Small and medium plants that weld frames, move castings and tend presses need a floor-mounted six-axis industrial robot arm. It replaces two people who lift parts of up to 25 kg between stations, so it must reach two machines and a pallet from one spot and run two shifts a day in dust, spatter and splashed coolant.

It works from the plant's existing cabinet: six servo drives, three-phase 380 V. It bolts to four M20 anchors on a 300 mm square. It takes the plant's existing tools, which fit eight M6 threads on a 50 mm circle, a 6 H7 pin hole 25 mm from the centre and a 15 H7 bore. Two 8 mm air lines and a ten-core user cable must reach the wrist.

The maker is a machine builder. Its mill travels 640 mm, and it can't grind gear teeth. It will build 300 arms a year.

| Need | Target or limit |
|---|---|
| Payload, gripper included | 30 kg |
| Reach, base axis to wrist centre | 1920 mm |
| Mass of the arm | 220 kg at most |
| Base swing | at least ±140° |
| Elbow swing | at least 160° |
| Wrist bend | at least ±100° |
| Speed | at least 150°/s on base, shoulder and elbow; 300°/s on the wrist axes |
| Repeatability | ±0.1 mm |
| Sealing | IP54 |
| Motor power, total | 6 kW at most |
| Plan of the base with its connectors | within 400 × 600 mm |
| Full-speed overrun of base, shoulder or elbow | damages only parts that can be renewed on the standing arm |
| Works cost without cabinet | 15,000 euros at most |

The designer's answer:

**What 30 kg at full stretch asks**

I number the axes J1 (base) to J6 (tool). The links are 150 mm from J1 forward to J2, 760 to J3, then 135 up and 1001 out to the wrist centre. Reach is 150 + 760 + √(1001² + 135²) = 1920 mm. The tool face lies 155 mm beyond.

I take the load's centre 43 mm ahead of that face. At full stretch the load alone puts 294.3 N × 1.968 m = 579 N m on J2. With the arm's own weight I estimate 1343 N m on J2 and 572 on J3. For J1 the load's inertia is 30 × 2.12² = 135 kg m², and about 250 with the arm.

**Where the drives and cables go**

| Choice | Taken | Alternative | Why it loses |
|---|---|---|---|
| Elbow drive | in the elbow | at the shoulder, with a parallel link | It spares J2 17.9 kg × 9.81 × 0.76 m = 133 N m, but the link nears its dead points within a 160° swing |
| Shoulder load | J2 drive alone | spring balancer | The drive holds the load; a balancer adds mass where the limit is tight |
| Cables past J1 | through a hollow axis | loop round the turret | 320° round Ø263 winds up 734 mm of harness in the open |
| Wrist motors | in the fork | behind the elbow, with nested shafts | It spares J3 only about 30 N m, and the shafts fill the bore that cables and air need |
| Housings | sand castings | metal moulds | 300 a year don't repay the moulds |

J1 and J4 must be hollow, so their motors stand beside the axis and drive through spur gears. J2 and J3 have coaxial motors.

**Torque, axis by axis**

Rated torque is motor torque × ratio × 0.8, capped by the reducer.

| Axis | Needs, N m | Motor, N m | Ratio | Rated / peak, N m |
|---|---|---|---|---|
| J1 | acceleration only | 8.3 | 128.6 | 854 / 2562 |
| J2 | 1343 | 11.5 | 156 | 1435 / 4000 |
| J3 | 572 | 6.4 | 141 | 722 / 1500 |
| J4 | 62 | 1.27 | 77.9 | 79 / 237 |
| J5 | 62 | 1.27 | 100 | 82 / 178 |
| J6 | 35, load 120 mm off axis | 1.27 | 62.5 | 51 / 127 |

J1's peak gives 2562 / 250 = 10 rad/s², which reaches full speed in about 0.3 s, the motor's own inertia aside. J2 turns its motor at 156 × 170 / 6 = 4420 rpm, under its 5000.

J1 to J3 use cycloidal reducers with their own main bearings. The J4 reducer only turns the forearm; a crossed roller bearing carries it. That bearing's static rating of 65 kN on a 111 mm pitch bears 65 × 111 / 2 = 3600 N m of tilt. Weight asks about 460. I hold J3's peak to 1500 N m to spare it.

**Gears without a gear grinder**

Case-hardened teeth would need grinding after the quench. I buy 42CrMo4 already tempered and hob it last. The J1 pair is module 2, 28 to 98 teeth. Its 0.08 mm of backlash becomes 0.08 / 98 / 36.75 × 1920 = 0.04 mm at the wrist.

**A wrist between two cheeks**

The cheeks stand 104 mm apart, so the wrist body bends freely between them. The J5 and J6 motors lie across the fork, 132 and 207 mm behind the wrist centre. Toothed belts run under the side covers. The J5 belt turns its strain-wave unit directly; the J6 belt does so through mitre gears in the wrist. The J5 unit alone locates the wrist, and the far bearing floats 0.5 mm each way.

**Ending an overrun**

A steel block under the turret is J1's stop and its weakest link. Its 20 × 30 mm shank takes the drive's peak, 2562 / 0.141 = 18 kN, without yielding, and folds at about 40 kN. Two screws release it. J2 lands on polyurethane blocks and J3 on studded buffers, all screwed on from outside.

A run into a J3 buffer may bring 2900 N m to the forearm's root. With eight M6 screws there, the worst would see 4 × 2900 / (8 × 0.124) = 11.7 kN against 9 kN of preload, and the joint would open. The root has twelve, which see 4 × 2900 / (12 × 0.124) = 7.8 kN. The J4 case's twelve M5 screws see 4 × 2900 / (12 × 0.132) = 7.3 kN. They are tightened to 9 kN too, and so have 15 mm of thread in the aluminium. At a shear strength of 140 N/mm² that strips at 0.8 × π × 5 × 15 × 140 = 26 kN; 10 mm would strip at 17.6, less than twice the preload.

**Materials and processes**

Iron serves up to the elbow, where stiffness counts most, but the upper arm is too heavy in it. The castings from there on are aluminium, since their weight loads J2 and J3.

| Pieces | Material | Process and what it asks |
|---|---|---|
| Base, turret | ductile iron | sand cast, milled; 1° draft, 2.5 mm of stock; large reducer seats ground |
| Upper arm | ductile iron as modelled, A356-T6 for release | cored casting; three windows support the core; too long for the mill, so the gantry router cuts both joints in one set-up |
| Elbow, forearm tube, fork, wrist body, J6 housing | A356 | sand cast, sent out for T6, milled |
| Side covers | A356 | sand cast, milled |
| Spur gears | 42CrMo4 | turned, seats ground, hobbed |
| Sleeves, J4 ring, trunnion, bevel shafts, tool flange | C45 | turned, then drilled or milled where needed |
| Cable liners | acetal | turned |
| Housing of the J1 cable bush, wrist pulleys | aluminium 6061 | turned, drilled or milled |
| Battery board | FR4 | etched, assembled |
| J1 stop | S355 | milled from flat bar |
| Plates, battery lid, washers, retaining rings, brackets | S235 | laser cut, the two brackets also bent |
| Gaskets, cable bushes | NBR | laser cut |

Motors, reducers, bearings, belts, mitre gears, seals, buffers and connectors are bought. J4 to J6 all use 400 W motors with a 60 mm frame, and J5 and J6 share one type.

**Fifteen lines through two hollow joints**

Twelve motor cables, the user cable and two hoses form a Ø33 bundle, which passes J1 in a Ø47 liner. The eleven lines that go on loop freely at J2 and J3 between clips. Seven lines go on through J4. J1 twists the bundle 160° over 0.47 m, or 340°/m; the chosen cable bears 360.

Lip seals close the hollow joints, O-rings the motors and reducers of J1 to J4, gaskets the base, and sealant the forearm's joints and covers. A fused cell under its own lid keeps the encoders' turn counts.

**Assembly and service**

1. The turret receives its J1 reducer and is lowered onto the base.
2. The J1 and J2 drives follow, then the upper arm, then the elbow with J3 and J4 built in.
3. The forearm is built with its wrist and bolted to the elbow.
4. The harness is drawn from the motors toward the base, with its plugs already on. Slit bushes close round it.
5. The wrist motors go in on slotted plates that tension the belts. The base's connector plate and floor close last.

Zero marks on every axis take a gauge blade after a motor change.

**Check against the brief**

| Target | Verdict |
|---|---|
| 30 kg | not shown: in holding torque, with the load's centre on J6's axis and at most 43 mm ahead of the tool face, J2 has 7% in hand, but on estimated weights; its 1343 N m has to be worked out anew from weighed parts |
| 1920 mm | met: 1920; with the wrist centre 1000 mm out it would be 1919 |
| 220 kg | missed on estimate: 50 + 80 + 53 + 27 + 20 + 7 = 237 kg; to be weighed. The robot can't be released until its upper arm is cast in A356, about 20 kg lighter at equal walls, which leaves 217 kg; its stiffness, stop lugs and screw seats have to be worked out anew, and may add no more than 3 kg |
| Base ±140° | met: ±160° |
| Elbow 160° | met: 180° |
| Wrist ±100° | met: ±110° |
| 150 and 300°/s | met: 170 and 330°/s on the slowest axes |
| ±0.1 mm | to be tested |
| IP54 | to be tested |
| 6 kW | met: 5.3 kW |
| 400 × 600 mm | met: 360 × 520 mm |
| Overrun | to be tested; by the sums above, a J3 overrun brings the screws at the forearm's root to 7.8 of their 9 kN. That leaves out the work of weight, at full stretch to the rear up to 572 N m × 0.21 rad = 120 J on J3. Its buffer would then have to take about 140 + 120 = 260 J, but is made for 190, so J3 needs a larger one; with that and the work of weight, those screws and the J2 buffers must first be recalculated |
| 15,000 euros | not costed, which must be done before release; sand castings, hobbed gears and the shared wrist motor serve it |
| Two shifts a day, spatter | open: motor heat and the life of reducers, bearings and harness need a sum for the plant's cycle; the braided sleeve over the cable loops isn't drawn yet |
| Anchors, tools, lines | met: four Ø22 holes on 300 mm; eight M6 on 50 mm, 6 mm pin hole 25 mm off centre, 15 mm bore; two 8 mm hoses and ten cores to the fork |

Trade-offs, of which the first two stay open:

- I allow J4 and J5 62 N m, at least a fifth under their rated torque, so a 30 kg load may lie only 43 mm ahead of the tool face. Longer grippers must carry less. Do the plant's tools hold a 25 kg part that close? If not, J4 and J5 need stronger drives, which add mass to the elbow and the forearm; J2's 7%, the 220 kg and the 6 kW must then be checked again.
- J4 to J6 have no hard stops and rely on encoders and brakes. After a lost turn count J4 can tear its harness and J5 strike the fork, so both need stops or safety-rated limits in the controller.
- Bending J5 drags J6 round, which the controller must correct.

design.py (build123d, millimetres) builds the pieces and their assembly, and ends with product, the parts list, where each made piece names the folder of its shop programs. Part 1 of 5:

FILE: design.py
"""Six-axis industrial robot arm: 30 kg at 1920 mm, about 237 kg with its upper arm in iron."""
import math
from functools import cache
from typing import NamedTuple

from build123d import *


# ---------------------------------------------------------------- Axes
SHOULDER_HEIGHT, SHOULDER_OFFSET, UPPER_ARM, ELBOW_OFFSET, FOREARM, TOOL_LENGTH = 440, 150, 760, 135, 1001, 155
J2 = (-SHOULDER_OFFSET, SHOULDER_HEIGHT)  # x and z of the shoulder axis
J3 = (-SHOULDER_OFFSET, SHOULDER_HEIGHT + UPPER_ARM)
J5 = (J3[0] - FOREARM, J3[1] + ELBOW_OFFSET)
ARM_AT, ELBOW_AT, WRIST_AT = (Location((x, 0, z)) for x, z in (J2, J3, J5))  # origins of the links
J1_RANGE, J2_RANGE, J3_RANGE = (-160, 160), (-80, 150), (-100, 80)
LUG_HALF = 23  # half the angle of the upper arm's two lugs, which meet the stops of these axes

# ---------------------------------------------------------------- Shop sizes
STOCK, DRAFT = 2.5, 1  # machining stock and draft of the castings
SLIP, TIGHT, K5 = 0.04, 0.07, 0.01  # a spigot is so much under its bore, a pressed sleeve and a bearing's shaft so much over
H7_SLIP, BIG_TIGHT, MILLED_SLIP = 0.03, 0.09, 0.1  # the ground h7 spigots of the cycloidal reducers, the large sleeve, and a spigot whose seat is too large for the boring head
H5 = 0.01  # a shaft onto which a lightly loaded bearing is pushed by hand is so much under its bore
MARK = 2  # width of a zero mark
PITCH = {3: 0.5, 4: 0.7, 5: 0.8, 6: 1, 8: 1.25, 10: 1.5, 12: 1.75, 16: 1.5}
TAP_DRILL = {3: 2.5, 4: 3.3, 5: 4.2, 6: 5, 8: 6.8, 10: 8.5, 12: 10.2, 16: 14.5}
CLEAR = {3: 3.4, 4: 4.5, 5: 5.5, 6: 6.6, 8: 9, 10: 11, 12: 13.5}
SINK = {3: 6, 4: 8, 5: 10, 6: 11, 8: 15, 10: 18, 12: 20}
HEAD = {3: (5.5, 2.5), 4: (7, 3), 5: (8.5, 4), 6: (10, 5), 8: (13, 6), 10: (16, 8), 12: (18, 10)}  # ISO 4762: head, key
KEYS = {22: (6, 28, 3.5, 2.8), 14: (5, 12, 3, 2.3), 12: (4, 10, 2.5, 1.8)}  # DIN 6885 by shaft: width, length, depth in shaft and hub
CENTRE_HOLE = {4: (4.3, 3.2), 6: (6.4, 5)}  # DIN 332 D: diameter and depth of the plain mouth before a shaft's thread; its cone is left out
POINT = 0.18  # height of a drill's point, in diameters
WAYS = {"+X": (1, 0, 0), "-X": (-1, 0, 0), "+Y": (0, 1, 0), "-Y": (0, -1, 0), "+Z": (0, 0, 1), "-Z": (0, 0, -1)}
ADD, CUT, KEEP = Mode.ADD, Mode.SUBTRACT, Mode.INTERSECT


# ---------------------------------------------------------------- Features
def plane(way, level=0, at=(0, 0)):
    """The plane that looks along way, at that level; at gives the other two coordinates in the order x, y, z."""
    u, v = at
    origin = {"X": (level, u, v), "Y": (u, level, v), "Z": (u, v, level)}[way[1]]
    return Plane(origin, x_dir=(0, 1, 0) if way[1] == "X" else (1, 0, 0), z_dir=WAYS[way])


def places(way, level, spots):
    return [Location(plane(way, level, spot)) for spot in spots]


def polar(radius, degrees, at=(0, 0)):
    return at[0] + radius * math.cos(math.radians(degrees)), at[1] + radius * math.sin(math.radians(degrees))


def circle(pcd, count, at=(0, 0), start=None):
    """A bolt circle; it straddles the centre lines unless start is given."""
    return [polar(pcd / 2, (180 / count if start is None else start) + 360 * k / count, at) for k in range(count)]


def corners(u, v, at=(0, 0)):
    return [(at[0] + a * u, at[1] + b * v) for a, b in ((1, 1), (-1, 1), (-1, -1), (1, -1))]


def outline(on, points):
    """A closed sketch through points; a third number rounds that corner."""
    with BuildSketch(on) as sketch:
        Polygon(*[p[:2] for p in points], align=None)
        for u, v, *radius in points:
            if radius and radius[0]:
                fillet(sketch.vertices().sort_by_distance((u, v, 0))[0], radius[0])
    return sketch.sketch


def oblong(on, u0, u1, v0, v1, radius=0):
    return outline(on, [(u0, v0, radius), (u1, v0, radius), (u1, v1, radius), (u0, v1, radius)])


def across(axis, level=0):
    """The sketch plane square to an axis, whose coordinates are the other two in the order x, y, z."""
    return {"X": Plane.YZ.offset(level), "Y": Plane.XZ.offset(-level), "Z": Plane.XY.offset(level)}[axis]


def prism(axis, points, start, end, mode=ADD, taper=0):
    """An outline drawn at start and extruded along an axis to end."""
    way = ("+" if end > start else "-") + axis
    extrude(outline(across(axis, start), points), abs(end - start), dir=WAYS[way], taper=taper, mode=mode)


def slab(axis, u0, u1, v0, v1, start, end, radius=0, mode=ADD, taper=0):
    prism(axis, [(u0, v0, radius), (u1, v0, radius), (u1, v1, radius), (u0, v1, radius)], start, end, mode, taper)


def turned(profile, axis="Z", at=(0, 0), mode=ADD):
    """Revolves corners (diameter, level, radius if any) about an axis."""
    base = plane("+" + axis, 0, at)
    half = Plane(base.origin, x_dir=base.x_dir, z_dir=-base.y_dir)
    revolve(outline(half, [(d / 2, *rest) for d, *rest in profile]), Axis(base.origin, base.z_dir), mode=mode)


def rod(d, start, end, axis="Z", at=(0, 0), mode=ADD, bore=0):
    turned([(bore, start), (d, start), (d, end), (bore, end)], axis, at, mode)


class Seat(NamedTuple):
    """A round machined recess. way points out of the metal; cored is what is open already, boss what stays standing."""
    way: str
    level: float
    d: float
    depth: float
    at: tuple = (0, 0)
    cored: float = 0
    boss: float = 0
    lead: float = 0.5

    def cut(self):
        wall = [(self.d, -self.depth), (self.d, -self.lead), (self.d + 2 * self.lead, 0)] if self.lead and not self.boss else [(self.d, -self.depth), (self.d, 0)]
        inner = [(self.boss - 2 * self.lead, 0), (self.boss, -self.lead)] if self.boss else [(0, 0)]
        with BuildPart() as tool:
            turned([(self.boss, -self.depth), *wall, *inner])
        add(tool.part.moved(Location(plane(self.way, self.level, self.at))), mode=CUT)


def faced(way, level, d, at=(0, 0), cored=0):
    """The stock taken off a round face."""
    return Seat(way, level + sum(WAYS[way]) * (STOCK + 1), d, STOCK + 1, at, cored, lead=0)


class Flat(NamedTuple):
    """A milled rectangle whose floor lies at level; tool is the cutter that rounds its corners."""
    way: str
    level: float
    u: tuple
    v: tuple
    tool: float = 20
    depth: float = STOCK + 1

    def cut(self):
        axis, top = self.way[1], self.level + sum(WAYS[self.way]) * self.depth
        width, height = self.u[1] - self.u[0], self.v[1] - self.v[0]
        with BuildSketch(across(axis, self.level)) as floor:
            with Locations((sum(self.u) / 2, sum(self.v) / 2)):
                if min(width, height) > self.tool:
                    RectangleRounded(width, height, self.tool / 2)
                else:
                    SlotOverall(max(width, height), self.tool, rotation=90 * (height > width))
        extrude(floor.sketch, abs(top - self.level), dir=WAYS[self.way], mode=CUT)


class Groove(NamedTuple):
    """An undercut in a bore; level is its side toward the mouth."""
    way: str
    level: float
    d: float
    width: float
    bore: float
    at: tuple = (0, 0)

    def cut(self):
        rod(self.d, self.level, self.level - sum(WAYS[self.way]) * self.width, self.way[1], self.at, CUT)


class RingGroove(NamedTuple):
    """A circlip's groove round a shaft along z; start is its lower flank."""
    d: float
    start: float
    width: float
    shaft: float

    def cut(self):
        rod(self.shaft + 2, self.start, self.start + self.width, bore=self.d, mode=CUT)


class Holes(NamedTuple):
    """Holes from level into the metal. kind: drill, tap or ream; sink: diameter and depth of a counterbore; clear: how far above level it begins."""
    way: str
    level: float
    spots: list
    d: float
    depth: float
    kind: str = "drill"
    through: bool = False
    sink: tuple = None
    clear: float = 0

    def pilot(self):
        """Diameter and depth of the drilled hole."""
        d, more = {"tap": (TAP_DRILL.get(self.d), 2.5 * PITCH.get(self.d, 0)), "ream": (self.d - 0.2, 1), "drill": (self.d, 0)}[self.kind]
        return d, self.depth + more * (not self.through)

    def cut(self):
        d, depth = self.pilot()
        floor = [(0, -depth - POINT * d * (not self.through)), (d, -depth)] if self.kind == "drill" or not self.through else [(0, -depth)]
        wall = [(d, -self.depth), (self.d, -self.depth)] if self.kind != "drill" and not self.through else [(self.d, -depth)] * (self.kind != "drill")
        mouth = [(self.d, -self.sink[1]), (self.sink[0], -self.sink[1]), (self.sink[0], self.clear)] if self.sink else [(self.d, self.clear)]
        with BuildPart() as tool:
            turned([*floor, *wall, *mouth, (0, self.clear)])
        add([tool.part.moved(place) for place in places(self.way, self.level, self.spots)], mode=CUT)

    def seats(self):
        """Where the heads of its screws bear."""
        return places(self.way, self.level - sum(WAYS[self.way]) * (self.sink[1] if self.sink else 0), self.spots)

    def threads(self):
        ends = lambda spot: [list(plane(self.way, self.level, spot).offset(-depth).origin) for depth in (self.sink[1] if self.sink else 0, self.depth)]
        return [{"male": False, "d": self.d, "pitch": PITCH[self.d], "from": ends(s)[0], "to": ends(s)[1]} for s in self.spots if self.kind == "tap"]


def tapped(way, level, spots, d, depth, **more):
    return Holes(way, level, spots, d, depth, "tap", **more)


def relieved(way, level, spots, d, depth, plain):
    """Tapped holes with a plain mouth, so that a screw through a thin piece has over one diameter of length to stretch"""
    return tapped(way, level, spots, d, depth, sink=(CLEAR[d], plain))


def centre_hole(way, level, d, depth):
    """The thread in a shaft's end; its plain mouth lets the end screw stretch."""
    return tapped(way, level, [(0, 0)], d, depth, sink=CENTRE_HOLE[d])


def bolted(way, level, spots, d, depth, sink=0, **more):
    """Clearance holes for screws of size d, counterbored if sink is given."""
    return Holes(way, level, spots, CLEAR[d], depth, through=True, sink=(SINK[d], sink) if sink else None, **more)


def greaser(mouth, depth):
    """A grease passage and its tapped mouth."""
    return [mouth._replace(d=TAP_DRILL[mouth.d], depth=depth, kind="drill", sink=None), mouth]


def zero_mark(way, level, start, end, depth=1.5):
    """A slot in the face at level. The two slots of an axis line up at its zero, and take one gauge blade."""
    u, v = [(min(a, b) - MARK / 2, max(a, b) + MARK / 2) for a, b in zip(start, end)]
    return Flat(way, level - sum(WAYS[way]) * depth, u, v, MARK, depth + 0.5)


def motor_seat(way, level, at=(0, 0), depth=1, cored=0):
    """The mouth of a large motor's pilot bore, and the step round it in which the O-ring lies."""
    d, step = BIG_GLAND
    return [Seat(way, level, d, step, at, cored or BIG_PILOT, lead=0.3), Seat(way, level - sum(WAYS[way]) * step, BIG_PILOT, depth, at, cored or BIG_PILOT)]


def machine(*features):
    for feature in features:
        feature.cut()


class Dog(NamedTuple):
    """A cast stop on a drum about y. Its face lies along the radius at that angle from +x toward +z, and looks that way round (side 1) or back (-1)."""
    at: tuple
    angle: float
    side: int
    radii: tuple  # of its root and tip
    thick: tuple  # at its root and tip
    y: tuple
    back: float = 0  # its face is set so far behind the radius, for a long buffer
    heel: float = 0  # its back runs so much further in than its face

    def point(self, radius, behind):
        return polar(self.back + behind, self.angle - 90 * self.side, polar(radius, self.angle, self.at))

    def section(self):
        root, tip = self.radii
        return [self.point(root, 0), (*self.point(tip, 0), 2), (*self.point(tip, self.thick[1]), 5), self.point(root - self.heel, self.thick[0])]

    def cast(self):
        prism("Y", self.section(), *self.y, taper=DRAFT)

    def seat(self, radius, y):
        """The place of a buffer on its face."""
        (x, z), (nx, nz) = self.point(radius, (y - self.y[0]) * math.tan(math.radians(DRAFT))), polar(1, self.angle + 90 * self.side)
        return Location(Plane((x, y, z), x_dir=WAYS["+Y"], z_dir=(nx, 0, nz)))


def keyway(shaft, start, end):
    """The keyway of a hub, toward +x."""
    width, _, _, depth = KEYS[shaft]
    slab("Z", 0, shaft / 2 + depth, -width / 2, width / 2, start, end, mode=CUT)


def key_seat(shaft, middle):
    """The key's seat in a shaft along z, toward +x."""
    width, length, depth, _ = KEYS[shaft]
    return Flat("+X", shaft / 2 - depth, (-width / 2, width / 2), (middle - length / 2, middle + length / 2), width, depth + 0.5)


# ---------------------------------------------------------------- Sizes that two pieces share
BIG_FRAME, BIG_CORNER, BIG_PILOT, BIG_PCD, BIG_FLANGE, BIG_SHAFT = 130, 165, 110, 145, 15, 22  # 130 mm servo frame
SMALL_FRAME, SMALL_PILOT, SMALL_PCD, SMALL_FLANGE, SMALL_SHAFT = 60, 50, 70, 8, 14  # 60 mm servo frame
MOTOR_RING, BIG_GLAND, J4_MOTOR_RING, SMALL_GLAND = (BIG_PILOT, 2), (116, 1.5), (SMALL_PILOT, 1.5), (54, 1.2)  # the O-rings on the pilots, and their steps in the castings
J1_MODULE, J1_PINION_TEETH, J1_WHEEL_TEETH = 2, 28, 98
J4_MODULE, J4_PINION_TEETH, J4_WHEEL_TEETH = 1.5, 26, 75
J1_MOTOR_AT, J1_MOTOR_FACE = (J1_MODULE * (J1_PINION_TEETH + J1_WHEEL_TEETH) / 2, 0), 308
J4_MOTOR_ANGLE = 201.5  # seen from behind, from +y
J4_MOTOR_AT, J4_MOTOR_FACE = polar(J4_MODULE * (J4_PINION_TEETH + J4_WHEEL_TEETH) / 2, J4_MOTOR_ANGLE, (0, ELBOW_OFFSET)), -84
J2_MOTOR_FACE, J3_MOTOR_FACE, J2_HUB_FACE, J3_HUB_FACE = 30, 36, 146, 134
J1_CARRIER_D, J1_CARRIER_FACE, J1_SPIGOT, TURRET_FACE = 199, 146, 208, 218
PIN_D, PIN_LONG, PIN_SHANK, PIN_LAND, PIN_WAIST, PIN_TIGHT = 10, 24, 11.5, 2, 8, 0.02  # the diamond pins of J1 and J2: a p6 shank for an H7 hole
PIN_SUNK, PIN_HOLE = 12, 12.3  # a pin is pressed to the floor of the casting's hole, and the floor of the reducer's hole keeps it there
J1_CARRIER_BOLTS, J1_CASE_BOLTS, J1_DOWEL = circle(150, 8), circle(228, 16), [(0, -75)]
J1_SLEEVE_D, J4_SLEEVE_D, J1_GREASE_PORT = 60, 38, (0, 42)
STOP_X, STOP_SHANK, STOP_HEAD = -141, (20, 30, 62), (28, 78, 25)  # the block under the turret's nose
STOP_TENON, STOP_BOLTS, STOP_SWING = (24, 32, 8), [(0, -28), (0, 28)], J1_RANGE[1] + 7  # it meets iron at that angle
J2_CASE_FACE, J2_SPIGOT, J2_CASE_PCD, J2_HUB_PCD, J2_HUB_PILOT, J2_DOWEL = 82, 186, 220, 112, 60, (41, 0)
J3_CASE_FACE, J3_SPIGOT, J3_CASE_PCD, J3_HUB_PCD, J3_HUB_PILOT, J3_DOWEL = 112, 150, 170, 92, 56, (37, 0)
J2_CASE_D, J2_SUNK, J2_CASE_BOLTS, J3_CASE_D, J3_SUNK, J3_CASE_BOLTS = 238, 22, 24, 189, 36, 16
J4_CASE_FACE, J4_SPIGOT, J4_CASE_PCD = -160, 118, 132
J1_BEARING, J4_BEARING, J4_SEAL, FLOAT = (80, 100, 10), (45, 58, 7), (J4_SLEEVE_D, 52, 7), 0.3  # bore, outside and width; the centre gears' bearings float in their seats
ROOT_FACE, ROOT_PILOT, ROOT_BOLTS, ROOT_DOWEL = 801, 112, circle(124, 12), [(0, 62)]
SEAM, SEAM_PILOT, SEAM_BORE, SEAM_BOLTS, SEAM_DOWEL, SEAM_COLLAR = 470, 100, 48, circle(64, 8), [(0, 42)], (51, 2)
SEAM_GAP = 0.3  # the tube bears on the fork's spigot alone, under the screws; sealant fills this gap round it
J5_BEARING, J5_FLOAT = (50, 80, 16), 0.5  # the reducer alone locates the wrist: the far bearing is free by so much each way, against a stack of 0.3
BODY_SIDE, BODY_FRONT, J6_CASE_FACE = 50, 83, 101  # from the wrist centre
J5_OUTPUT_BOLTS, J5_DOWEL, TRUNNION_BOLTS, TRUNNION_PILOT = circle(44, 8), [(33, 0)], circle(66, 6, start=0), 56
WRIST_UNIT_D, WRIST_SPIGOT, WRIST_CASE_BOLTS = 110, 90, circle(100, 12, start=0)
J6_HOUSING_PILOT, J6_HOUSING_BOLTS = 60, corners(31, 55.5) + corners(43, 42.5)
CLIP_D, BASE_CLIP_D = 27, 33  # the harness's clips are as wide as their bundles
clip_offsets = lambda d: (d / 2 + 8.5, d / 2 + 2.5)  # of the bundle's middle from the screw and from the seat
CLIP_REACH, CLIP_HEIGHT = clip_offsets(CLIP_D)
BELT_PITCH, BELT_WIDTH, MOTOR_PULLEY_TEETH, WRIST_PULLEY_TEETH, J5_BELT_TEETH, J6_BELT_TEETH = 5, 9, 24, 30, 80, 110  # HTD 5M


def belt_span(teeth):
    """Centre distance of the two pulleys under a belt of so many teeth."""
    straight = BELT_PITCH * (teeth - (MOTOR_PULLEY_TEETH + WRIST_PULLEY_TEETH) / 2) / 2
    step = BELT_PITCH * (WRIST_PULLEY_TEETH - MOTOR_PULLEY_TEETH) / (2 * math.pi)
    return straight - step ** 2 / (2 * straight)


J5_MOTOR_X, J6_MOTOR_X = belt_span(J5_BELT_TEETH), belt_span(J6_BELT_TEETH)


# ---------------------------------------------------------------- Base
FOOT, FOOT_TOP, FOOT_PAD, FOOT_RELIEF, ANCHOR_PITCH, BASE_PARTING = 360, 27, 76, 6, 300, 20
CONE_FOOT_D, CONE_TOP_D, BASE_TOP, BASE_WALL = 356, 251, 150, 14
DECK_UNDER, FLOOR_D, FLOOR_SEAT, FLOOR_BOLTS = 125, 338, 10, circle(312, 8)
DECK_ROOM_D, DECK_BLEND = 244, 20  # the cone's wall thickens toward the deck, which feeds it as it freezes
BOX_HALF, BOX_REAR, BOX_LOW, BOX_TOP, BOX_RAMP, BOX_WALL = 106, 286, 143, 196, (171, 223), 9
# The fixed J1 stop is a wedge, whose flanks lie flat on the block; it stands on a flared foot, over a beam across the box's roof. The block's 56 kN stress it to 190 MPa
DOG_X, DOG_TOP, DOG_FOOT, DOG_BEAM, DOG_LEAN, J1_PAD_AT = (127, 159), 177, 153, 120, 180 - STOP_SWING, (-STOP_X, 166)
dog_half = lambda x: x * math.tan(math.radians(DOG_LEAN)) - STOP_SHANK[1] / 2 / math.cos(math.radians(DOG_LEAN))
J1_PADS = [Location(Plane((J1_PAD_AT[0], side * dog_half(J1_PAD_AT[0]), J1_PAD_AT[1]), z_dir=(*polar(1, side * (90 + DOG_LEAN)), math.tan(math.radians(DRAFT))))) for side in (1, -1)]
PAD_TAP = tapped("+Z", 0, [(0, 0)], 6, 10, clear=1)
HATCH_AT, HATCH_HALF, HATCH_FACE, CELL_POCKET, POCKET_FLOOR = (222, 90), (42, 50), 108, (31, 38), 80  # the battery's pocket in the far wall
BOARD_AT, BOARD_HOLES, HATCH_BOLTS, CELL_LEAD_AT = (217, HATCH_AT[1]), corners(18.5, 30.5), corners(36.5, 44.5), (247, 76)
BASE_EARTH_AT, BASE_EARTH_FACE, DRAIN_Z, DRAIN_FACE = (40, 62), 256, 135.5, 140
PANEL_HALF, PANEL_Z, PANEL_OPENING = (96, 79), 108, (76, 60)
PANEL_BOLTS = corners(86, 70, (0, PANEL_Z)) + [(0, PANEL_Z + 70), (0, PANEL_Z - 70), (86, PANEL_Z), (-86, PANEL_Z)]
BASE_BOLTS = bolted("-Z", DECK_UNDER, J1_CARRIER_BOLTS, 12, J1_CARRIER_FACE - DECK_UNDER + 1, 2)
ANCHORS = Holes("-Z", 0, corners(ANCHOR_PITCH / 2, ANCHOR_PITCH / 2), 22, FOOT_TOP, through=True)  # for M20 anchor bolts and their 37 mm washers
CORNER_TOP, CORNER_FROM, ROW_Y, ROW_PITCH = FOOT_TOP - 2, 122, 171, 21  # each corner is milled flat, and has a row of a dowel hole and two threads beside its anchor
CORNER_CUTS = [*[Flat("+Z", CORNER_TOP, sorted((a * CORNER_FROM, a * (FOOT / 2 + 10))), sorted((b * CORNER_FROM, b * (FOOT / 2 + 10))), depth=8) for a, b in corners(1, 1)],
               tapped("+Z", CORNER_TOP, corners(ANCHOR_PITCH / 2, ROW_Y) + corners(ANCHOR_PITCH / 2 + ROW_PITCH, ROW_Y), 8, 14)]
BASE_EARTH = tapped("+X", BASE_EARTH_FACE, [BASE_EARTH_AT], 5, 11)
EARTH_SEAT = Flat("+X", BASE_EARTH_FACE, (BASE_EARTH_AT[0] - 21, BASE_EARTH_AT[0] + 21), (BASE_EARTH_AT[1] - 9, BASE_EARTH_AT[1] + 13), 16)  # it is kept free of paint
J1_DRAIN = tapped("+Y", DRAIN_FACE, [(0, DRAIN_Z)], 10, 14, sink=(16, 2), clear=1)  # under the reducer, so that fresh grease passes right through it
BASE_CUTS = [
    *[faced("-Z", 0, 116, pad) for pad in corners((FOOT - FOOT_PAD) / 2, (FOOT - FOOT_PAD) / 2)], BASE_BOLTS,
    Seat("-Z", 0, FLOOR_D, FLOOR_SEAT, cored=286, lead=0), relieved("-Z", FLOOR_SEAT, FLOOR_BOLTS, 5, 10, 2),
    faced("+Z", BASE_TOP, 244, cored=52), Seat("+Z", BASE_TOP, J1_CARRIER_D, BASE_TOP - J1_CARRIER_FACE, cored=52),
    Seat("+Z", J1_CARRIER_FACE, 71, 5, cored=52), Seat("+Z", J1_CARRIER_FACE - 5, J1_SLEEVE_D, 17, cored=52),
    Holes("+Z", J1_CARRIER_FACE, J1_DOWEL, PIN_D, PIN_SUNK, "ream"), Holes("+Z", J1_CARRIER_FACE, [J1_GREASE_PORT], 8, J1_CARRIER_FACE - DRAIN_Z + 4.5),
    zero_mark("+Z", DOG_TOP, (DOG_X[0], 0), (DOG_X[0] + 16, 0)),
    ANCHORS, Holes("-Z", 0, corners(ANCHOR_PITCH / 2 - ROW_PITCH, ROW_Y), 10, FOOT_TOP, "ream", True),
    Flat("+X", BOX_REAR, (-BOX_HALF - 10, BOX_HALF + 10), (BASE_PARTING - 10, BOX_TOP + 10), depth=6), tapped("+X", BOX_REAR, PANEL_BOLTS, 5, 9), EARTH_SEAT, BASE_EARTH,
    Flat("+Y", HATCH_FACE, *[(middle - half - 4, middle + half + 4) for middle, half in zip(HATCH_AT, HATCH_HALF)]), *greaser(J1_DRAIN, DRAIN_FACE - J1_GREASE_PORT[1])]
BASE_JIG = [
    tapped("+Y", HATCH_FACE, corners(*HATCH_BOLTS[0], HATCH_AT), 4, 8.5), tapped("+Y", POCKET_FLOOR, corners(*BOARD_HOLES[0], BOARD_AT), 3, 8, through=True),
    Holes("+Y", POCKET_FLOOR, [CELL_LEAD_AT], 8, 8, through=True)]


def about_hatch(half, more=0):
    """The limits in x and z of a rectangle round the battery's pocket."""
    return [middle + side * (size + more) for middle, size in zip(HATCH_AT, half) for side in (-1, 1)]


def base_dog():
    def section(z, flare=0):
        draft = (J1_PAD_AT[1] - z) * math.tan(math.radians(DRAFT))
        ends = (DOG_X[0] - draft, DOG_X[1] + draft)
        return outline(across("Z", z), [(x, side * (dog_half(x) + draft / math.cos(math.radians(DOG_LEAN)) + flare), 3) for side in (-1, 1) for x in ends[::-side]])
    with BuildPart() as dog:
        loft([section(BOX_LOW - 2, DOG_FOOT - BOX_LOW + 2), section(DOG_FOOT), section(DOG_TOP)], ruled=True)
    return dog.part


@cache
def base_outside():
    with BuildPart() as box:
        slab("Z", 0, BOX_REAR + STOCK + 3, -BOX_HALF, BOX_HALF, BASE_PARTING, BOX_TOP, taper=DRAFT)
        prism("Y", [(-5, BOX_LOW), (BOX_RAMP[0], BOX_LOW), (BOX_RAMP[1] + 5, BOX_TOP + 5), (-5, BOX_TOP + 5)], -150, 150, CUT)
        fillet([e for e in box.edges() if e.bounding_box().min.Z > BOX_LOW - 1 and 5 < e.center().X < BOX_REAR - 5], 4)
    with BuildPart() as base:
        for end in (BASE_TOP + 2 * STOCK, -STOCK):
            slab("Z", -FOOT / 2, FOOT / 2, -FOOT / 2, FOOT / 2, BASE_PARTING, end, 14, taper=DRAFT)
        turned([(0, -2 * STOCK), (2 * FOOT, -2 * STOCK), (2 * FOOT, FOOT_TOP), (CONE_FOOT_D - 1, FOOT_TOP, 10), (CONE_TOP_D, BASE_TOP - 0.5, 6),
                (CONE_TOP_D - 12, BASE_TOP - 0.5), (CONE_TOP_D - 15, BASE_TOP + STOCK), (0, BASE_TOP + STOCK)], mode=KEEP)
        inner = FOOT / 2 - FOOT_PAD
        for u, v in ((inner, FOOT), (FOOT, inner)):  # relief between the four pads
            slab("Z", -u - 1, u + 1, -v, v, -STOCK - 1, FOOT_RELIEF, mode=CUT, taper=5)
        add(box.part)
        for side in (-1, 1):  # blends of the box into the foot
            blend = [(BOX_HALF - 4, FOOT_TOP - 1), (BOX_HALF + 9, FOOT_TOP - 1), (BOX_HALF + 9, FOOT_TOP), (BOX_HALF - 0.2, FOOT_TOP, 8), (BOX_HALF - 0.6, FOOT_TOP + 12), (BOX_HALF - 4, FOOT_TOP + 12)]
            prism("X", [(side * y, *rest) for y, *rest in blend], 120, FOOT / 2 - 1)
        add(base_dog())
        slab("Z", -12, 12, 110, DRAIN_FACE + 0.4, 112, J1_CARRIER_FACE + 1, 4, taper=DRAFT)  # boss of the drain
        slab("Y", *about_hatch(HATCH_HALF), BOX_HALF - 6, HATCH_FACE + STOCK, 6)
    return base.part


@cache
def base_room():
    """The hollow of the cone and of the connector box"""
    wide, rear, floor, beam = BOX_HALF - BOX_WALL - 2, BOX_REAR - 14, BASE_PARTING + BOX_WALL, BOX_LOW - BOX_WALL - DOG_BEAM
    with BuildPart() as box:
        prism("Y", [(100, floor), (rear, floor), (rear, BOX_TOP - BOX_WALL), (BOX_RAMP[1] + 4, BOX_TOP - BOX_WALL), (BOX_RAMP[0] + 4 - beam, DOG_BEAM), (100, DOG_BEAM)], -wide, wide)
        fillet(box.edges(), 5)
    with BuildPart() as room:
        foot = CONE_FOOT_D - 2 * BASE_WALL
        turned([(0, -10), (foot, -10), (foot, FOOT_TOP), (DECK_ROOM_D, DECK_UNDER, DECK_BLEND), (52, DECK_UNDER), (52, BASE_TOP + 10), (0, BASE_TOP + 10)])
        add(box.part)
        for spot in FLOOR_BOLTS:  # bosses of the floor plate
            rod(24, FLOOR_SEAT - STOCK, FOOT_TOP - 1, at=spot, mode=CUT)
        slab("Y", *about_hatch(CELL_POCKET, 6), POCKET_FLOOR - 8, BOX_HALF, 9, CUT)
        y, z = BASE_EARTH_AT
        slab("X", y - 10, y + 10, floor - 6, z + 10, BASE_EARTH_FACE - 18, BASE_EARTH_FACE + STOCK, 4, CUT)
        slab("X", -PANEL_OPENING[0], PANEL_OPENING[0], PANEL_Z - PANEL_OPENING[1], PANEL_Z + PANEL_OPENING[1], rear - 10, BOX_REAR + 12, 10)
    return room.part


def base_pocket():
    with BuildPart() as pocket:
        slab("Y", *about_hatch(CELL_POCKET), POCKET_FLOOR, HATCH_FACE + 10, 4)
    return pocket.part


def make_base():
    with BuildPart() as base:
        add(base_outside())
        add([base_room(), base_pocket()], mode=CUT)
        machine(*BASE_CUTS, *CORNER_CUTS, *BASE_JIG)
        with Locations(*J1_PADS):
            machine(PAD_TAP)
    return base.part


# ---------------------------------------------------------------- Turret
TURRET_D, TURRET_TOP, TURRET_PAD, BLOCK_UNDER = 263, 287, 294, 243
DRUM_D, DRUM_BORE, DRUM_FLOOR = 269, 248, 46
WEB_HALF, WEB_UNDER, WEB_NOSE, WEB_WALL = 74, 244, -184, 19
WEB = [(WEB_NOSE, WEB_UNDER, 3), (-81, WEB_UNDER), (-81, 295), (-32, 380), (-266, 380)]
MOUTH = [(-6, 600), (-15, 462, 250), (-42, 385, 300), (-WEB_HALF - 2, 316), (-200, 316), (-200, 600)]  # the drum's slanted mouth, y and z
EAR = [(-150, 570), (-46, 594, 22), (-24, 548, 10), (-42, 500), (-120, 520)]  # lifting ear
EAR_Y, EAR_EYE = (50, 70), (-66, 568)
STOP_SEAT, BLOCK_BLEND = TURRET_FACE + STOP_HEAD[2], 10
BRACKET_BOLTS = [(-32, -63), (0, -63)]
TURRET_CLIP = tapped("+Z", TURRET_PAD + 10, [(0, 110)], 6, 10)
J1_BEARING_D, J1_BEARING_Z, J1_BEARING_ROOM = J1_BEARING[1], 271, J1_BEARING[2] + FLOAT
HOUSING_D, HOUSING_Z, HOUSING_COLLAR = 80, J1_BEARING_Z + J1_BEARING_ROOM + 1, 2  # the bush's housing lies in the relief that frees the bearing's inner ring
# Each J2 dog carries a block buffer, which runs between the web and the arm. The arm's lug meets it 2 degrees past the limit, and it is renewed after a crash
J2_BUFFER, J2_BUFFER_PLATE, J2_BUFFER_AT, J2_DOG_BACK, J2_DOG_TIP, J2_DOG_END = (22, 44, 48), 6, (158, 86.5), 37, 180, 97
J2_BUFFER_BOLTS = [(0, -11), (0, 11)]
J2_BUFFER_TAPS, J2_BUFFER_SCREWS = tapped("+Z", 0, J2_BUFFER_BOLTS, 5, 10, clear=1), Holes("+Z", J2_BUFFER[2], J2_BUFFER_BOLTS, CLEAR[5], J2_BUFFER[2], through=True, sink=(9, J2_BUFFER[2] - J2_BUFFER_PLATE))
SHOULDER_DOGS = [Dog(J2, 90 + J2_RANGE[1] + LUG_HALF + 7, -1, (126, J2_DOG_TIP), (26, 26), (70, J2_DOG_END), J2_DOG_BACK),
                 Dog(J2, 90 + J2_RANGE[0] - LUG_HALF - 7, 1, (121, J2_DOG_TIP), (50, 20), (55, J2_DOG_END), J2_DOG_BACK, heel=14)]
SHOULDER_BUFFERS = [dog.seat(*J2_BUFFER_AT) * Rot(0, DRAFT, 0) for dog in SHOULDER_DOGS]  # each lies flat on its dog's draft
J2_GREASER, J1_GREASER = tapped("-Y", DRUM_FLOOR - 6, [polar(86, 68, J2)], 6, 8), tapped("+Y", BIG_FRAME / 2 + 1, [(J1_MOTOR_AT[0], 288)], 6, 8)
J2_ROOM_FLOOR = 56
TURRET_CUTS = [
    faced("-Z", TURRET_FACE, 312, cored=196), Seat("-Z", TURRET_FACE, J1_SPIGOT, 15, cored=202),
    Seat("-Z", J1_BEARING_Z, 95, J1_BEARING_ROOM + 1 + HOUSING_COLLAR, cored=66, lead=0), Seat("-Z", J1_BEARING_Z, J1_BEARING_D, J1_BEARING_ROOM, cored=95),
    Seat("-Z", HOUSING_Z + HOUSING_COLLAR, HOUSING_D, 11, cored=66),
    tapped("-Z", TURRET_FACE, J1_CASE_BOLTS, 10, 21), zero_mark("-Z", TURRET_FACE, (TURRET_D / 2 - 6, 0), (TURRET_D / 2, 0), 4),
    Flat("-Z", STOP_SEAT, (STOP_X - STOP_HEAD[0] / 2 - 8, STOP_X + STOP_HEAD[0] / 2 + 0.5), (-STOP_HEAD[1] / 2 - 8, STOP_HEAD[1] / 2 + 8), depth=STOP_HEAD[2] + 0.5),
    Flat("-Z", STOP_SEAT + STOP_TENON[2], (STOP_X - STOP_TENON[0] / 2, STOP_X + STOP_TENON[0] / 2), (-STOP_TENON[1] / 2, STOP_TENON[1] / 2), 10, STOP_TENON[2] + 0.5),
    tapped("-Z", STOP_SEAT, [(STOP_X + x, y) for x, y in STOP_BOLTS], 12, WEB_UNDER + WEB_WALL - STOP_SEAT, through=True),
    zero_mark("+Z", J2[1] + DRUM_D / 2 - 1, (J2[0], 64), (J2[0], J2_CASE_FACE - 2), 2),
    faced("+Z", J1_MOTOR_FACE, 172, J1_MOTOR_AT, 66), *motor_seat("+Z", J1_MOTOR_FACE, J1_MOTOR_AT, 5.5, 66), tapped("+Z", J1_MOTOR_FACE, circle(BIG_PCD, 4, J1_MOTOR_AT), 8, 18),
    Flat("-Y", J2_MOTOR_FACE, (J2[0] - 69, J2[0] + 69), (J2[1] - 69, J2[1] + 69)), *motor_seat("-Y", J2_MOTOR_FACE, J2), tapped("-Y", J2_MOTOR_FACE, circle(BIG_PCD, 4, J2), 8, 18),
    faced("+Y", J2_CASE_FACE, J2_CASE_D + 10, J2, J2_SPIGOT - 6), Seat("+Y", J2_CASE_FACE, J2_SPIGOT, J2_SUNK + 1, J2, J2_SPIGOT - 6),
    Seat("+Y", J2_ROOM_FLOOR, BIG_PILOT, J2_ROOM_FLOOR - J2_MOTOR_FACE + 3, J2, 100),  # the motor's pilot is cut in line with the reducer's seat
    tapped("+Y", J2_CASE_FACE, circle(J2_CASE_PCD, J2_CASE_BOLTS, J2), 8, 19), *greaser(J2_GREASER, 19)]
TURRET_JIG = [tapped("+Z", TURRET_PAD, BRACKET_BOLTS, 5, 10), TURRET_CLIP, *greaser(J1_GREASER, 38)]


@cache
def turret_outside():
    half, x = BIG_FRAME / 2 + 1, J1_MOTOR_AT[0]
    with BuildPart() as block:  # under the J1 motor
        for end in (-half, half):
            slab("Y", x - half - 1, x + half + 1, BLOCK_UNDER, J1_MOTOR_FACE + STOCK + 0.6, 0, end, taper=DRAFT)
        rod(BIG_CORNER + 1, BLOCK_UNDER - 5, J1_MOTOR_FACE + 10, at=J1_MOTOR_AT, mode=KEEP)
    with BuildPart() as blend:  # of the block into the turret's top
        edge, foot, top = half - 1.2, half + BLOCK_BLEND + 2, TURRET_TOP + 2
        flank = [(foot, top - 4), (foot, top), (edge + 0.6, top + 0.5, BLOCK_BLEND), (edge, top + BLOCK_BLEND + 3)]
        prism("X", flank + [(-y, *rest) for y, *rest in flank[::-1]], x - 50, x)
        rod(TURRET_D - 8, TURRET_TOP - 5, J1_MOTOR_FACE, mode=KEEP)
    with BuildPart() as shoulder:
        lean = 2 * math.tan(math.radians(DRAFT))
        far = J2_CASE_FACE + STOCK
        turned([(0, -WEB_HALF + 1), (DRUM_D - lean * WEB_HALF, -WEB_HALF + 1), (DRUM_D, 0), (DRUM_D - lean * far, J2_CASE_FACE - 1, 7), (J2_CASE_D + 6, J2_CASE_FACE - 1), (J2_CASE_D + 2, far), (0, far)], "Y", J2)
        for end in (-WEB_HALF, WEB_HALF):
            prism("Y", WEB, 0, end, taper=DRAFT)
        prism("X", MOUTH, -320, 20, CUT)
        prism("Y", EAR, *EAR_Y, taper=DRAFT)
        for dog in SHOULDER_DOGS:
            dog.cast()
    with BuildPart() as turret:
        turned([(0, TURRET_FACE - STOCK), (TURRET_D, TURRET_FACE - STOCK), (TURRET_D, TURRET_TOP, 5), (0, TURRET_TOP + 5)])
        add([block.part, blend.part, shoulder.part])
        for end in (-STOP_HEAD[1] / 2 - 2, STOP_HEAD[1] / 2 + 2):  # pad of the J1 stop
            slab("Y", STOP_X - STOP_HEAD[0] / 2 - 2, -115, STOP_SEAT - STOCK - 0.5, WEB_UNDER + 5, 0, end, taper=DRAFT)
        prism("Z", [(-52, -76, 4), (24, -76, 4), (24, -44), (52, -20, 10), (52, 25, 10), (24, 55), (24, 120, 4), (-14, 120, 4), (-14, 55), (-52, 25, 10)], TURRET_TOP - 6, TURRET_PAD)
        slab("Z", -14, 24, 98, 120, TURRET_PAD - 1, TURRET_CLIP.level, 4)  # seat of the harness clip
    return turret.part


@cache
def turret_gear_room():
    """The J1 gear case"""
    with BuildPart() as room:
        turned([(0, 205), (202, 205), (202, 230), (208, 233), (208, 276, 4), (122, 276, 3), (116, J1_BEARING_Z), (66, J1_BEARING_Z), (66, 300), (0, 300)])
        turned([(0, 249), (66, 249, 3), (66, 320), (0, 320)], at=J1_MOTOR_AT)
    return room.part


@cache
def turret_drum_room():
    with BuildPart() as boss:  # seat of the J2 motor
        slab("Y", J2[0] - 67, J2[0] + 67, J2[1] - 67, J2[1] + 67, J2_MOTOR_FACE - STOCK, 50)
        rod(BIG_CORNER + 7, 0, 60, "Y", J2, KEEP)
    with BuildPart() as room:
        turned([(0, -110), (DRUM_BORE - 3, -110), (DRUM_BORE + 1, 0), (DRUM_BORE, DRUM_FLOOR, 4), (204, DRUM_FLOOR, 2), (198, DRUM_FLOOR - 6, 2), (0, DRUM_FLOOR - 6)], "Y", J2)
        add(boss.part, mode=CUT)
        for side in (-1, 1):  # four ribs
            rib = [(side * 60, 50), (side * 60, J2_MOTOR_FACE + 1), (side * 72, J2_MOTOR_FACE + 1), (side * 127, 2), (side * 127, 50)]
            prism("Z", [(J2[0] + r, y) for r, y in rib], J2[1] - 5, J2[1] + 5, CUT)
            prism("X", [(y, J2[1] + r) for r, y in rib], J2[0] - 5, J2[0] + 5, CUT)
        turned([(0, 20), (100, 20), (100, J2_ROOM_FLOOR), (J2_SPIGOT - 6, J2_ROOM_FLOOR, 2), (J2_SPIGOT - 6, 98), (0, 98)], "Y", J2)  # grease room of the J2 reducer
    return room.part


@cache
def turret_pocket():
    with BuildPart() as pocket:
        slab("X", -WEB_HALF + WEB_WALL, WEB_HALF - WEB_WALL, WEB_UNDER + WEB_WALL, 390, -280, -132, 4)
        rod(DRUM_D + 0.4, -80, 80, "Y", J2, CUT)
    return pocket.part


def turret_eye():
    with BuildPart() as eye:
        rod(20, EAR_Y[0] - 10, EAR_Y[1] + 10, "Y", EAR_EYE)
    return eye.part


def make_turret():
    with BuildPart() as turret:
        add(turret_outside())
        add([turret_gear_room(), turret_drum_room(), turret_pocket(), turret_eye()], mode=CUT)
        machine(*TURRET_CUTS, *TURRET_JIG)
        with Locations(*SHOULDER_BUFFERS):
            machine(J2_BUFFER_TAPS)
    return turret.part


# ---------------------------------------------------------------- Upper arm; its origin is on J2
ARM_PARTING, ARM_WALL = 145, 8
ARM_NEAR = [(-110, 116), (110, 102), (400, 89), (680, 100), (860, 110)]  # the beam is bowed toward the motors: height and y of its two faces
ARM_FAR = [(-110, 194), (0, 192), (210, 174), (420, 167), (590, 172), (760, 182), (860, 184)]
ARM_HUBS = ((0, 99, 120), (UPPER_ARM, 85, 103))  # height, radius, and the radius at which the beam begins
ARM_FLANK = 5600  # radius of the waisted flanks
WINDOWS, WINDOW_HEIGHT = ((241, 89, 82), (388, 74, 73), (535, 69, 71)), 67  # height, width below and above
LUGS = ((0, 1, 139, 181, 77), (UPPER_ARM, -1, 104, 149, 67))  # axis, side, radii, face
LUG_ROOT, HUB_FACES, HUB_THICK, HUB_RECESS_D = 105, (J2_HUB_FACE, J3_HUB_FACE), 26, (142, 120)
CABLE_PORTS, CABLE_PORT = (245, 535), (46, 100)  # in the far wall
ARM_CLIPS = [tapped("+Y", y, [(CLIP_REACH, z)], 6, 16, through=True) for y, z in ((186, 140), (180, UPPER_ARM - 122))]
SHOULDER_BOLTS = bolted("+Y", J2_HUB_FACE + HUB_THICK, circle(J2_HUB_PCD, 12), 12, HUB_THICK, 1)
ELBOW_BOLTS = bolted("+Y", J3_HUB_FACE + HUB_THICK, circle(J3_HUB_PCD, 12, (0, UPPER_ARM)), 10, HUB_THICK, 1)
ARM_GREASERS = [tapped("+Y", face + HUB_THICK, [(0, hub[0])], 6, 21, through=True) for face, hub in zip(HUB_FACES, ARM_HUBS)]
ARM_CUTS = [
    faced("-Y", J2_HUB_FACE, 232), Seat("-Y", J2_HUB_FACE, J2_HUB_PILOT, 6), Holes("-Y", J2_HUB_FACE, [J2_DOWEL], PIN_D, PIN_SUNK, "ream"),
    faced("-Y", J3_HUB_FACE, 198, (0, UPPER_ARM)), Seat("-Y", J3_HUB_FACE, J3_HUB_PILOT, 6, (0, UPPER_ARM)), Holes("-Y", J3_HUB_FACE, [(J3_DOWEL[0], UPPER_ARM)], 8, 10, "ream"),
    *[zero_mark("-Y", face, (0, z + side * (inner - 1)), (0, z + side * (inner + 10))) for z, side, inner, _, face in LUGS],
    SHOULDER_BOLTS, ELBOW_BOLTS, *ARM_GREASERS, *ARM_CLIPS]


def arm_outline(y, inset):
    """The two hubs joined by hollow arcs."""
    (_, low, _), (top, high, _) = ARM_HUBS
    z = (top ** 2 + (ARM_FLANK + low) ** 2 - (ARM_FLANK + high) ** 2) / (2 * top)
    centre = Vector(math.sqrt((ARM_FLANK + low) ** 2 - z ** 2), z)
    a, b = centre.normalized() * (low - inset), Vector(0, top) + (centre - Vector(0, top)).normalized() * (high - inset)
    with BuildSketch(across("Y", y)) as sketch:
        with BuildLine():
            ThreePointArc((-a.X, a.Y), (0, inset - low), a)
            ThreePointArc(a, (centre.X - ARM_FLANK - inset, z), b)
            ThreePointArc(b, (0, top + high - inset), (-b.X, b.Y))
            ThreePointArc((-b.X, b.Y), (ARM_FLANK + inset - centre.X, z), (-a.X, a.Y))
        make_face()
    return sketch.sketch


def lug_outline(lug, y, inset, radius):
    z, side, inner, outer, _ = lug
    edge = lambda r, k: polar(r, side * 90 + k * (LUG_HALF - math.degrees(inset / r)), (0, z))
    inner, outer = inner + max(inset, 0), outer - inset
    with BuildSketch(across("Y", y)) as sketch:
        with BuildLine():
            ThreePointArc(edge(inner, -1), edge(inner, 0), edge(inner, 1))
            Line(edge(inner, 1), edge(outer, 1))
            ThreePointArc(edge(outer, 1), edge(outer, 0), edge(outer, -1))
            Line(edge(outer, -1), edge(inner, -1))
        make_face()
        fillet(sketch.vertices(), radius)
    return sketch.sketch


def arm_side(inset):
    """What lies between the two bowed faces."""
    near, far = [(y + inset, z) for z, y in ARM_NEAR], [(y - inset, z) for z, y in ARM_FAR]
    with BuildPart() as side:
        with BuildSketch(across("X", -120)):
            with BuildLine():
                Spline(*near)
                Spline(*far)
                Line(near[0], far[0])
                Line(near[-1], far[-1])
            make_face()
        extrude(amount=240, dir=WAYS["+X"])
    return side.part


def bowed_faces(part):
    return part.faces().filter_by(GeomType.EXTRUSION).sort_by(Axis.Y)

@cache
def arm_outside():
    with BuildPart() as arm:
        for end in (80, 200):
            extrude(arm_outline(ARM_PARTING, 0), abs(end - ARM_PARTING), dir=(0, end - ARM_PARTING, 0), taper=DRAFT)
        add(arm_side(0), mode=KEEP)
        fillet(bowed_faces(arm)[0].edges(), 14)
        fillet(bowed_faces(arm)[-1].edges(), 4)
        for (z, _, begins), face, recess in zip(ARM_HUBS, HUB_FACES, HUB_RECESS_D):
            turned([(0, 60), (2 * begins + 3, 60), (2 * begins, face - STOCK), (0, face - STOCK)], "Y", (0, z), CUT)
            turned([(0, face + HUB_THICK), (recess, face + HUB_THICK, 4), (recess + 3, 200), (0, 200)], "Y", (0, z), CUT)
        for lug in LUGS:
            loft([lug_outline(lug, LUG_ROOT, -4, 13), lug_outline((*lug[:2], lug[2] + 1, *lug[3:]), lug[4], 0, 10)], ruled=True)
        fillet([edge for root in bowed_faces(arm)[0].inner_wires() for edge in root.edges()], 5)
        for clip in ARM_CLIPS:  # pads of the harness clips
            x, z = clip.spots[0]
            slab("Y", -14, x + 12, z - 12, z + 12, clip.level - 14, clip.level, 5, taper=5)
    return arm.part


def window_outline(window, y, more=0):
    z, below, above = window
    h = WINDOW_HEIGHT / 2 + more
    return outline(across("Y", y), [(-below / 2 - more, z - h, 17), (below / 2 + more, z - h, 17), (above / 2 + more, z + h, 17), (-above / 2 - more, z + h, 17)])


@cache
def arm_room():
    with BuildPart() as room:
        extrude(arm_outline(80, ARM_WALL + 1), 120, dir=WAYS["+Y"])
        add(arm_side(ARM_WALL), mode=KEEP)
        fillet(bowed_faces(room).edges(), 6)
        for z, _, begins in ARM_HUBS:
            rod(2 * (begins + ARM_WALL + 1), 60, 200, "Y", (0, z), CUT)
        for window in WINDOWS:  # each goes on as a print of the core
            loft([window_outline(window, 112, 0.4), window_outline(window, 67, -0.6)], ruled=True)
        for lug in LUGS:
            loft([lug_outline(lug, 120, 9, 7), lug_outline(lug, lug[4] - 20, 10.5, 7)], ruled=True)
        for z in CABLE_PORTS:
            slab("Y", -CABLE_PORT[0] / 2, CABLE_PORT[0] / 2, z - CABLE_PORT[1] / 2, z + CABLE_PORT[1] / 2, 154, 200, 18, taper=DRAFT)
    return room.part


def make_upper_arm():
    with BuildPart() as arm:
        add(arm_outside())
        add(arm_room(), mode=CUT)
        machine(*ARM_CUTS)
    return arm.part


# ---------------------------------------------------------------- Elbow housing; its origin is on J3
ELBOW_D, ELBOW_BORE, ELBOW_NEAR = 190, 172, -36
ELBOW_BORE_FLOOR = 169  # the drum's wall thickens toward the motor's seat, which feeds it as it freezes
BARREL_D, HOOD_WALL, HOOD_REAR, HOOD_EDGE, BAY_FLOOR = 158, 8, 61, 154, 96
J4_AXIS, BLOCK_FRONT, BLOCK_SIDE, BLOCK_BLEND, GUSSET_WALL = (0, ELBOW_OFFSET), -143, J4_MOTOR_AT[0] - 30, 6, 10
GUSSET = [(-154, 66), (-88, -20), (0, 0), (0, 110), (-154, 110)]
# Each J3 dog carries a buffer, which the arm's lug meets 2 degrees past the limit. An overrun at full speed with 30 kg brings 383 J, and the rotor 110: in 12 degrees the brake takes 355
# and the buffer 140, at 17 kN; the dog yields at 55. The front buffer is round
BUFFER_D, BUFFER_LONG, BUFFER_AT, BUFFER_TAP = 30, 40, (120, 80), tapped("+Z", 0, [(0, 0)], 8, 14, clear=1)
ELBOW_DOGS = [Dog((0, 0), 270 - side * (LUG_HALF + 9.5) - end, side, (64, 137), (36, 22), (63, 96), 27) for side, end in zip((-1, 1), J3_RANGE)]
ELBOW_BUFFERS = [dog.seat(*BUFFER_AT) for dog in ELBOW_DOGS]
MARK_PAD_D, MARK_PAD_UNDER, MARK_PAD_Y = 100, -101, (LUGS[1][4], 82)  # it brings the J3 zero mark up to the arm's lug
SOFFIT = [(-80, HOOD_EDGE), (-43, HOOD_EDGE, 3), (-43, 147.5), (-37, 147.5), (-37, HOOD_EDGE + 6, 4), (-80, HOOD_EDGE + 6)]  # over the J4 motor, y and z
J4_ROOM_FLOOR, J4_BEARING_X, J4_LINER_X, J4_LINER_COLLAR, J4_CORED = -100, -105, -86, 3, 40
J4_RELIEF, BULKHEAD, J3_ROOM_FLOOR, ELBOW_BUSH_BOLTS = J4_BEARING[2] + FLOAT + 1, J4_MOTOR_FACE + STOCK, 57, circle(60, 4)
J4_RELIEF_D, J4_SHOULDER_D = J4_BEARING[1] - 3, J4_BEARING[0] + 4  # each shoulder touches one ring; the wheel's screws pass outside the bearing
ELBOW_CLIP = tapped("+Y", BARREL_D / 2, [(30, ELBOW_OFFSET + 10 - CLIP_REACH)], 6, 10, through=True)
J4_DRAIN = Holes("-Y", BLOCK_SIDE, [(-123, 93)], 6, 14, "tap", True, (14, 2))
J4_GREASER, J3_DRAIN = tapped("+Y", BARREL_D / 2, [(-125, ELBOW_OFFSET)], 6, 8), tapped("+X", ELBOW_D / 2 - 1, [(62, 0)], 6, 10, sink=(12, 1.5), clear=1)  # the drain's plug seals on a spot face
ELBOW_CUTS = [
    faced("-Y", J3_MOTOR_FACE, BIG_CORNER + 2, cored=104), *motor_seat("-Y", J3_MOTOR_FACE), tapped("-Y", J3_MOTOR_FACE, circle(BIG_PCD, 4), 8, 17),
    faced("+Y", J3_CASE_FACE, ELBOW_D + 2, cored=J3_SPIGOT - 6), Seat("+Y", J3_CASE_FACE, J3_SPIGOT, J3_SUNK + 1, cored=J3_SPIGOT - 6), tapped("+Y", J3_CASE_FACE, circle(J3_CASE_PCD, J3_CASE_BOLTS), 8, 17),
    Seat("+Y", J3_ROOM_FLOOR, BIG_PILOT, J3_ROOM_FLOOR - J3_MOTOR_FACE + 3, cored=104),  # the motor's pilot is cut in line with the reducer's seat
    faced("-X", J4_CASE_FACE, BARREL_D + 4, J4_AXIS, 112), Seat("-X", J4_CASE_FACE, J4_SPIGOT, 24, J4_AXIS, 112),  # it is bored right through the cored cone, for the wheel must pass
    faced("-X", J4_BEARING_X, 88, J4_AXIS, J4_CORED), Seat("-X", J4_BEARING_X, J4_RELIEF_D, J4_RELIEF, J4_AXIS, J4_CORED, lead=0), Seat("-X", J4_BEARING_X, J4_BEARING[1], J4_BEARING[2] + FLOAT, J4_AXIS, J4_RELIEF_D),
    Seat("-X", J4_BEARING_X + J4_RELIEF, J4_SEAL[1], J4_LINER_X - J4_BEARING_X - J4_RELIEF, J4_AXIS, J4_CORED),
    tapped("-X", J4_CASE_FACE, circle(J4_CASE_PCD, 12, J4_AXIS), 5, 16), zero_mark("-Z", MARK_PAD_UNDER, (0, MARK_PAD_Y[0]), (0, MARK_PAD_Y[1] - 4), 4),
    zero_mark("-X", J4_CASE_FACE, (BARREL_D / 2 - 5.5, ELBOW_OFFSET), (BARREL_D / 2, ELBOW_OFFSET), 4),
    Flat("+X", J4_MOTOR_FACE, (J4_MOTOR_AT[0] - 44, J4_MOTOR_AT[0] + 33.8), (J4_MOTOR_AT[1] - 44, J4_MOTOR_AT[1] + 39), 40), Seat("+X", J4_MOTOR_FACE, SMALL_PILOT, 45, J4_MOTOR_AT, lead=0),
    Groove("+X", J4_MOTOR_FACE, *SMALL_GLAND, SMALL_PILOT, J4_MOTOR_AT), J4_DRAIN, *greaser(J3_DRAIN, 36)]
ELBOW_JIG = [
    tapped("+X", J4_MOTOR_FACE, circle(SMALL_PCD, 4, J4_MOTOR_AT), 5, 10), ELBOW_CLIP, *greaser(J4_GREASER, 22),
    tapped("+X", BULKHEAD, [(y, ELBOW_OFFSET + z) for y, z in ELBOW_BUSH_BOLTS], 4, 9)]


@cache
def elbow_outside():
    lean, far, r = 2 * math.tan(math.radians(DRAFT)), J3_CASE_FACE + STOCK, BARREL_D / 2
    z = J4_MOTOR_AT[1]
    with BuildPart() as elbow:
        turned([(0, J4_CASE_FACE - STOCK), (BARREL_D - 12, J4_CASE_FACE - STOCK), (BARREL_D - 11, J4_CASE_FACE + 0.5), (BARREL_D, J4_CASE_FACE + 0.5, 5), (BARREL_D, HOOD_REAR, 2), (0, HOOD_REAR)], "X", J4_AXIS)
        slab("Y", BLOCK_FRONT - 2, J4_MOTOR_FACE + 8, z - 32, z + 32, 0, BLOCK_SIDE, 4, taper=DRAFT)  # case of the J4 pinion
        fillet(elbow.faces().sort_by(Axis.Y)[0].edges(), 2)
        fillet(elbow.faces().sort_by(SortBy.AREA)[-1].inner_wires()[0].edges(), BLOCK_BLEND)
        turned([(0, ELBOW_NEAR), (ELBOW_D + lean * ELBOW_NEAR, ELBOW_NEAR, 1.5), (ELBOW_D, 0), (ELBOW_D - lean * far, far), (0, far)], "Y")
        for end in (ELBOW_NEAR, -ELBOW_NEAR):
            prism("Y", GUSSET, 0, end, taper=DRAFT)
        for end in (ELBOW_NEAR, r + 0.01):  # plinth, and the far wall of the hood
            slab("Y", J4_MOTOR_FACE - 8, HOOD_REAR - 0.5, 20, ELBOW_OFFSET + 8, 0, end, taper=DRAFT)
        for dog in ELBOW_DOGS:
            dog.cast()
        turned([(0, MARK_PAD_Y[0]), (MARK_PAD_D, MARK_PAD_Y[0]), (MARK_PAD_D - 0.6, MARK_PAD_Y[1], 2), (0, MARK_PAD_Y[1])], "Y", (0, MARK_PAD_UNDER + MARK_PAD_D / 2))
    return elbow.part


@cache
def elbow_bay():
    """The room under the hood, open to the rear and to the near side."""
    inside, seat = BARREL_D / 2 - HOOD_WALL, BULKHEAD
    with BuildPart() as bay:
        rod(2 * inside, seat, 100, "X", J4_AXIS)
        slab("X", -130, inside - 0.5, BAY_FLOOR, ELBOW_OFFSET, seat, 100, 4)
        slab("X", -100, 100, 0, BAY_FLOOR, seat - 1, 101, mode=CUT)
        slab("X", -130, ELBOW_NEAR - 0.3, 40, ELBOW_OFFSET + 5, seat, 100)
        slab("X", -130, -40, BAY_FLOOR + 5, HOOD_EDGE, seat, 100)
        prism("X", SOFFIT, seat - 1, HOOD_REAR + 1, CUT)
    return bay.part


@cache
def elbow_drum_room():
    with BuildPart() as room:
        turned([(0, -70), (ELBOW_BORE, -70), (ELBOW_BORE, ELBOW_NEAR - 1), (ELBOW_BORE_FLOOR, J3_MOTOR_FACE - STOCK, 1), (104, J3_MOTOR_FACE - STOCK), (104, 54), (122, 58, 3), (122, 70),
                (J3_SPIGOT - 6, 71, 2), (J3_SPIGOT - 6, 128), (0, 128)], "Y")
    return room.part


@cache
def elbow_gear_room():
    """The J4 gear case"""
    with BuildPart() as room:
        boss = J4_BEARING_X - STOCK
        turned([(0, -175), (112, -175), (112, -150), (124, -142), (124, J4_ROOM_FLOOR, 3), (86, J4_ROOM_FLOOR, 3), (80, boss), (J4_CORED, boss), (J4_CORED, -70), (0, -70)], "X", J4_AXIS)
    return room.part


@cache
def elbow_pocket():
    half = -ELBOW_NEAR - GUSSET_WALL
    with BuildPart() as pocket:
        slab("X", -half, half, -40, 90, -175, -60)
        rod(ELBOW_D + 0.4, -40, 40, "Y", mode=CUT)
        rod(BARREL_D + 0.4, -180, 0, "X", J4_AXIS, CUT)
    return pocket.part


def make_elbow_housing():
    with BuildPart() as elbow:
        add(elbow_outside())
        for room in (elbow_bay(), elbow_drum_room(), elbow_gear_room(), elbow_pocket()):
            add(room, mode=CUT)
        machine(*ELBOW_CUTS, *ELBOW_JIG)
        with Locations(*ELBOW_BUFFERS):
            machine(BUFFER_TAP)
    return elbow.part


# ---------------------------------------------------------------- Forearm tube; its origin is the wrist centre
ROOT_D, ROOT_FLANGE, NECK_D, TUBE_WALL, SEAM_FLANGE = 142, 21, 115, 7, 22
TUBE = [(SEAM - STOCK, NECK_D), (500, 113.5), (555, 107), (620, 103.5), (700, 100), (ROOT_FACE - ROOT_FLANGE, 95)]  # x, diameter
RIB_START, RIB_THICK, ROOT_BLEND = 640, (7, 15), 6
SEAM_SEAT = SEAM + SEAM_FLANGE
ROOT_SCREWS = Holes("-X", ROOT_FACE - ROOT_FLANGE, ROOT_BOLTS, 7, ROOT_FLANGE, through=True, sink=(10.6, 9), clear=1)
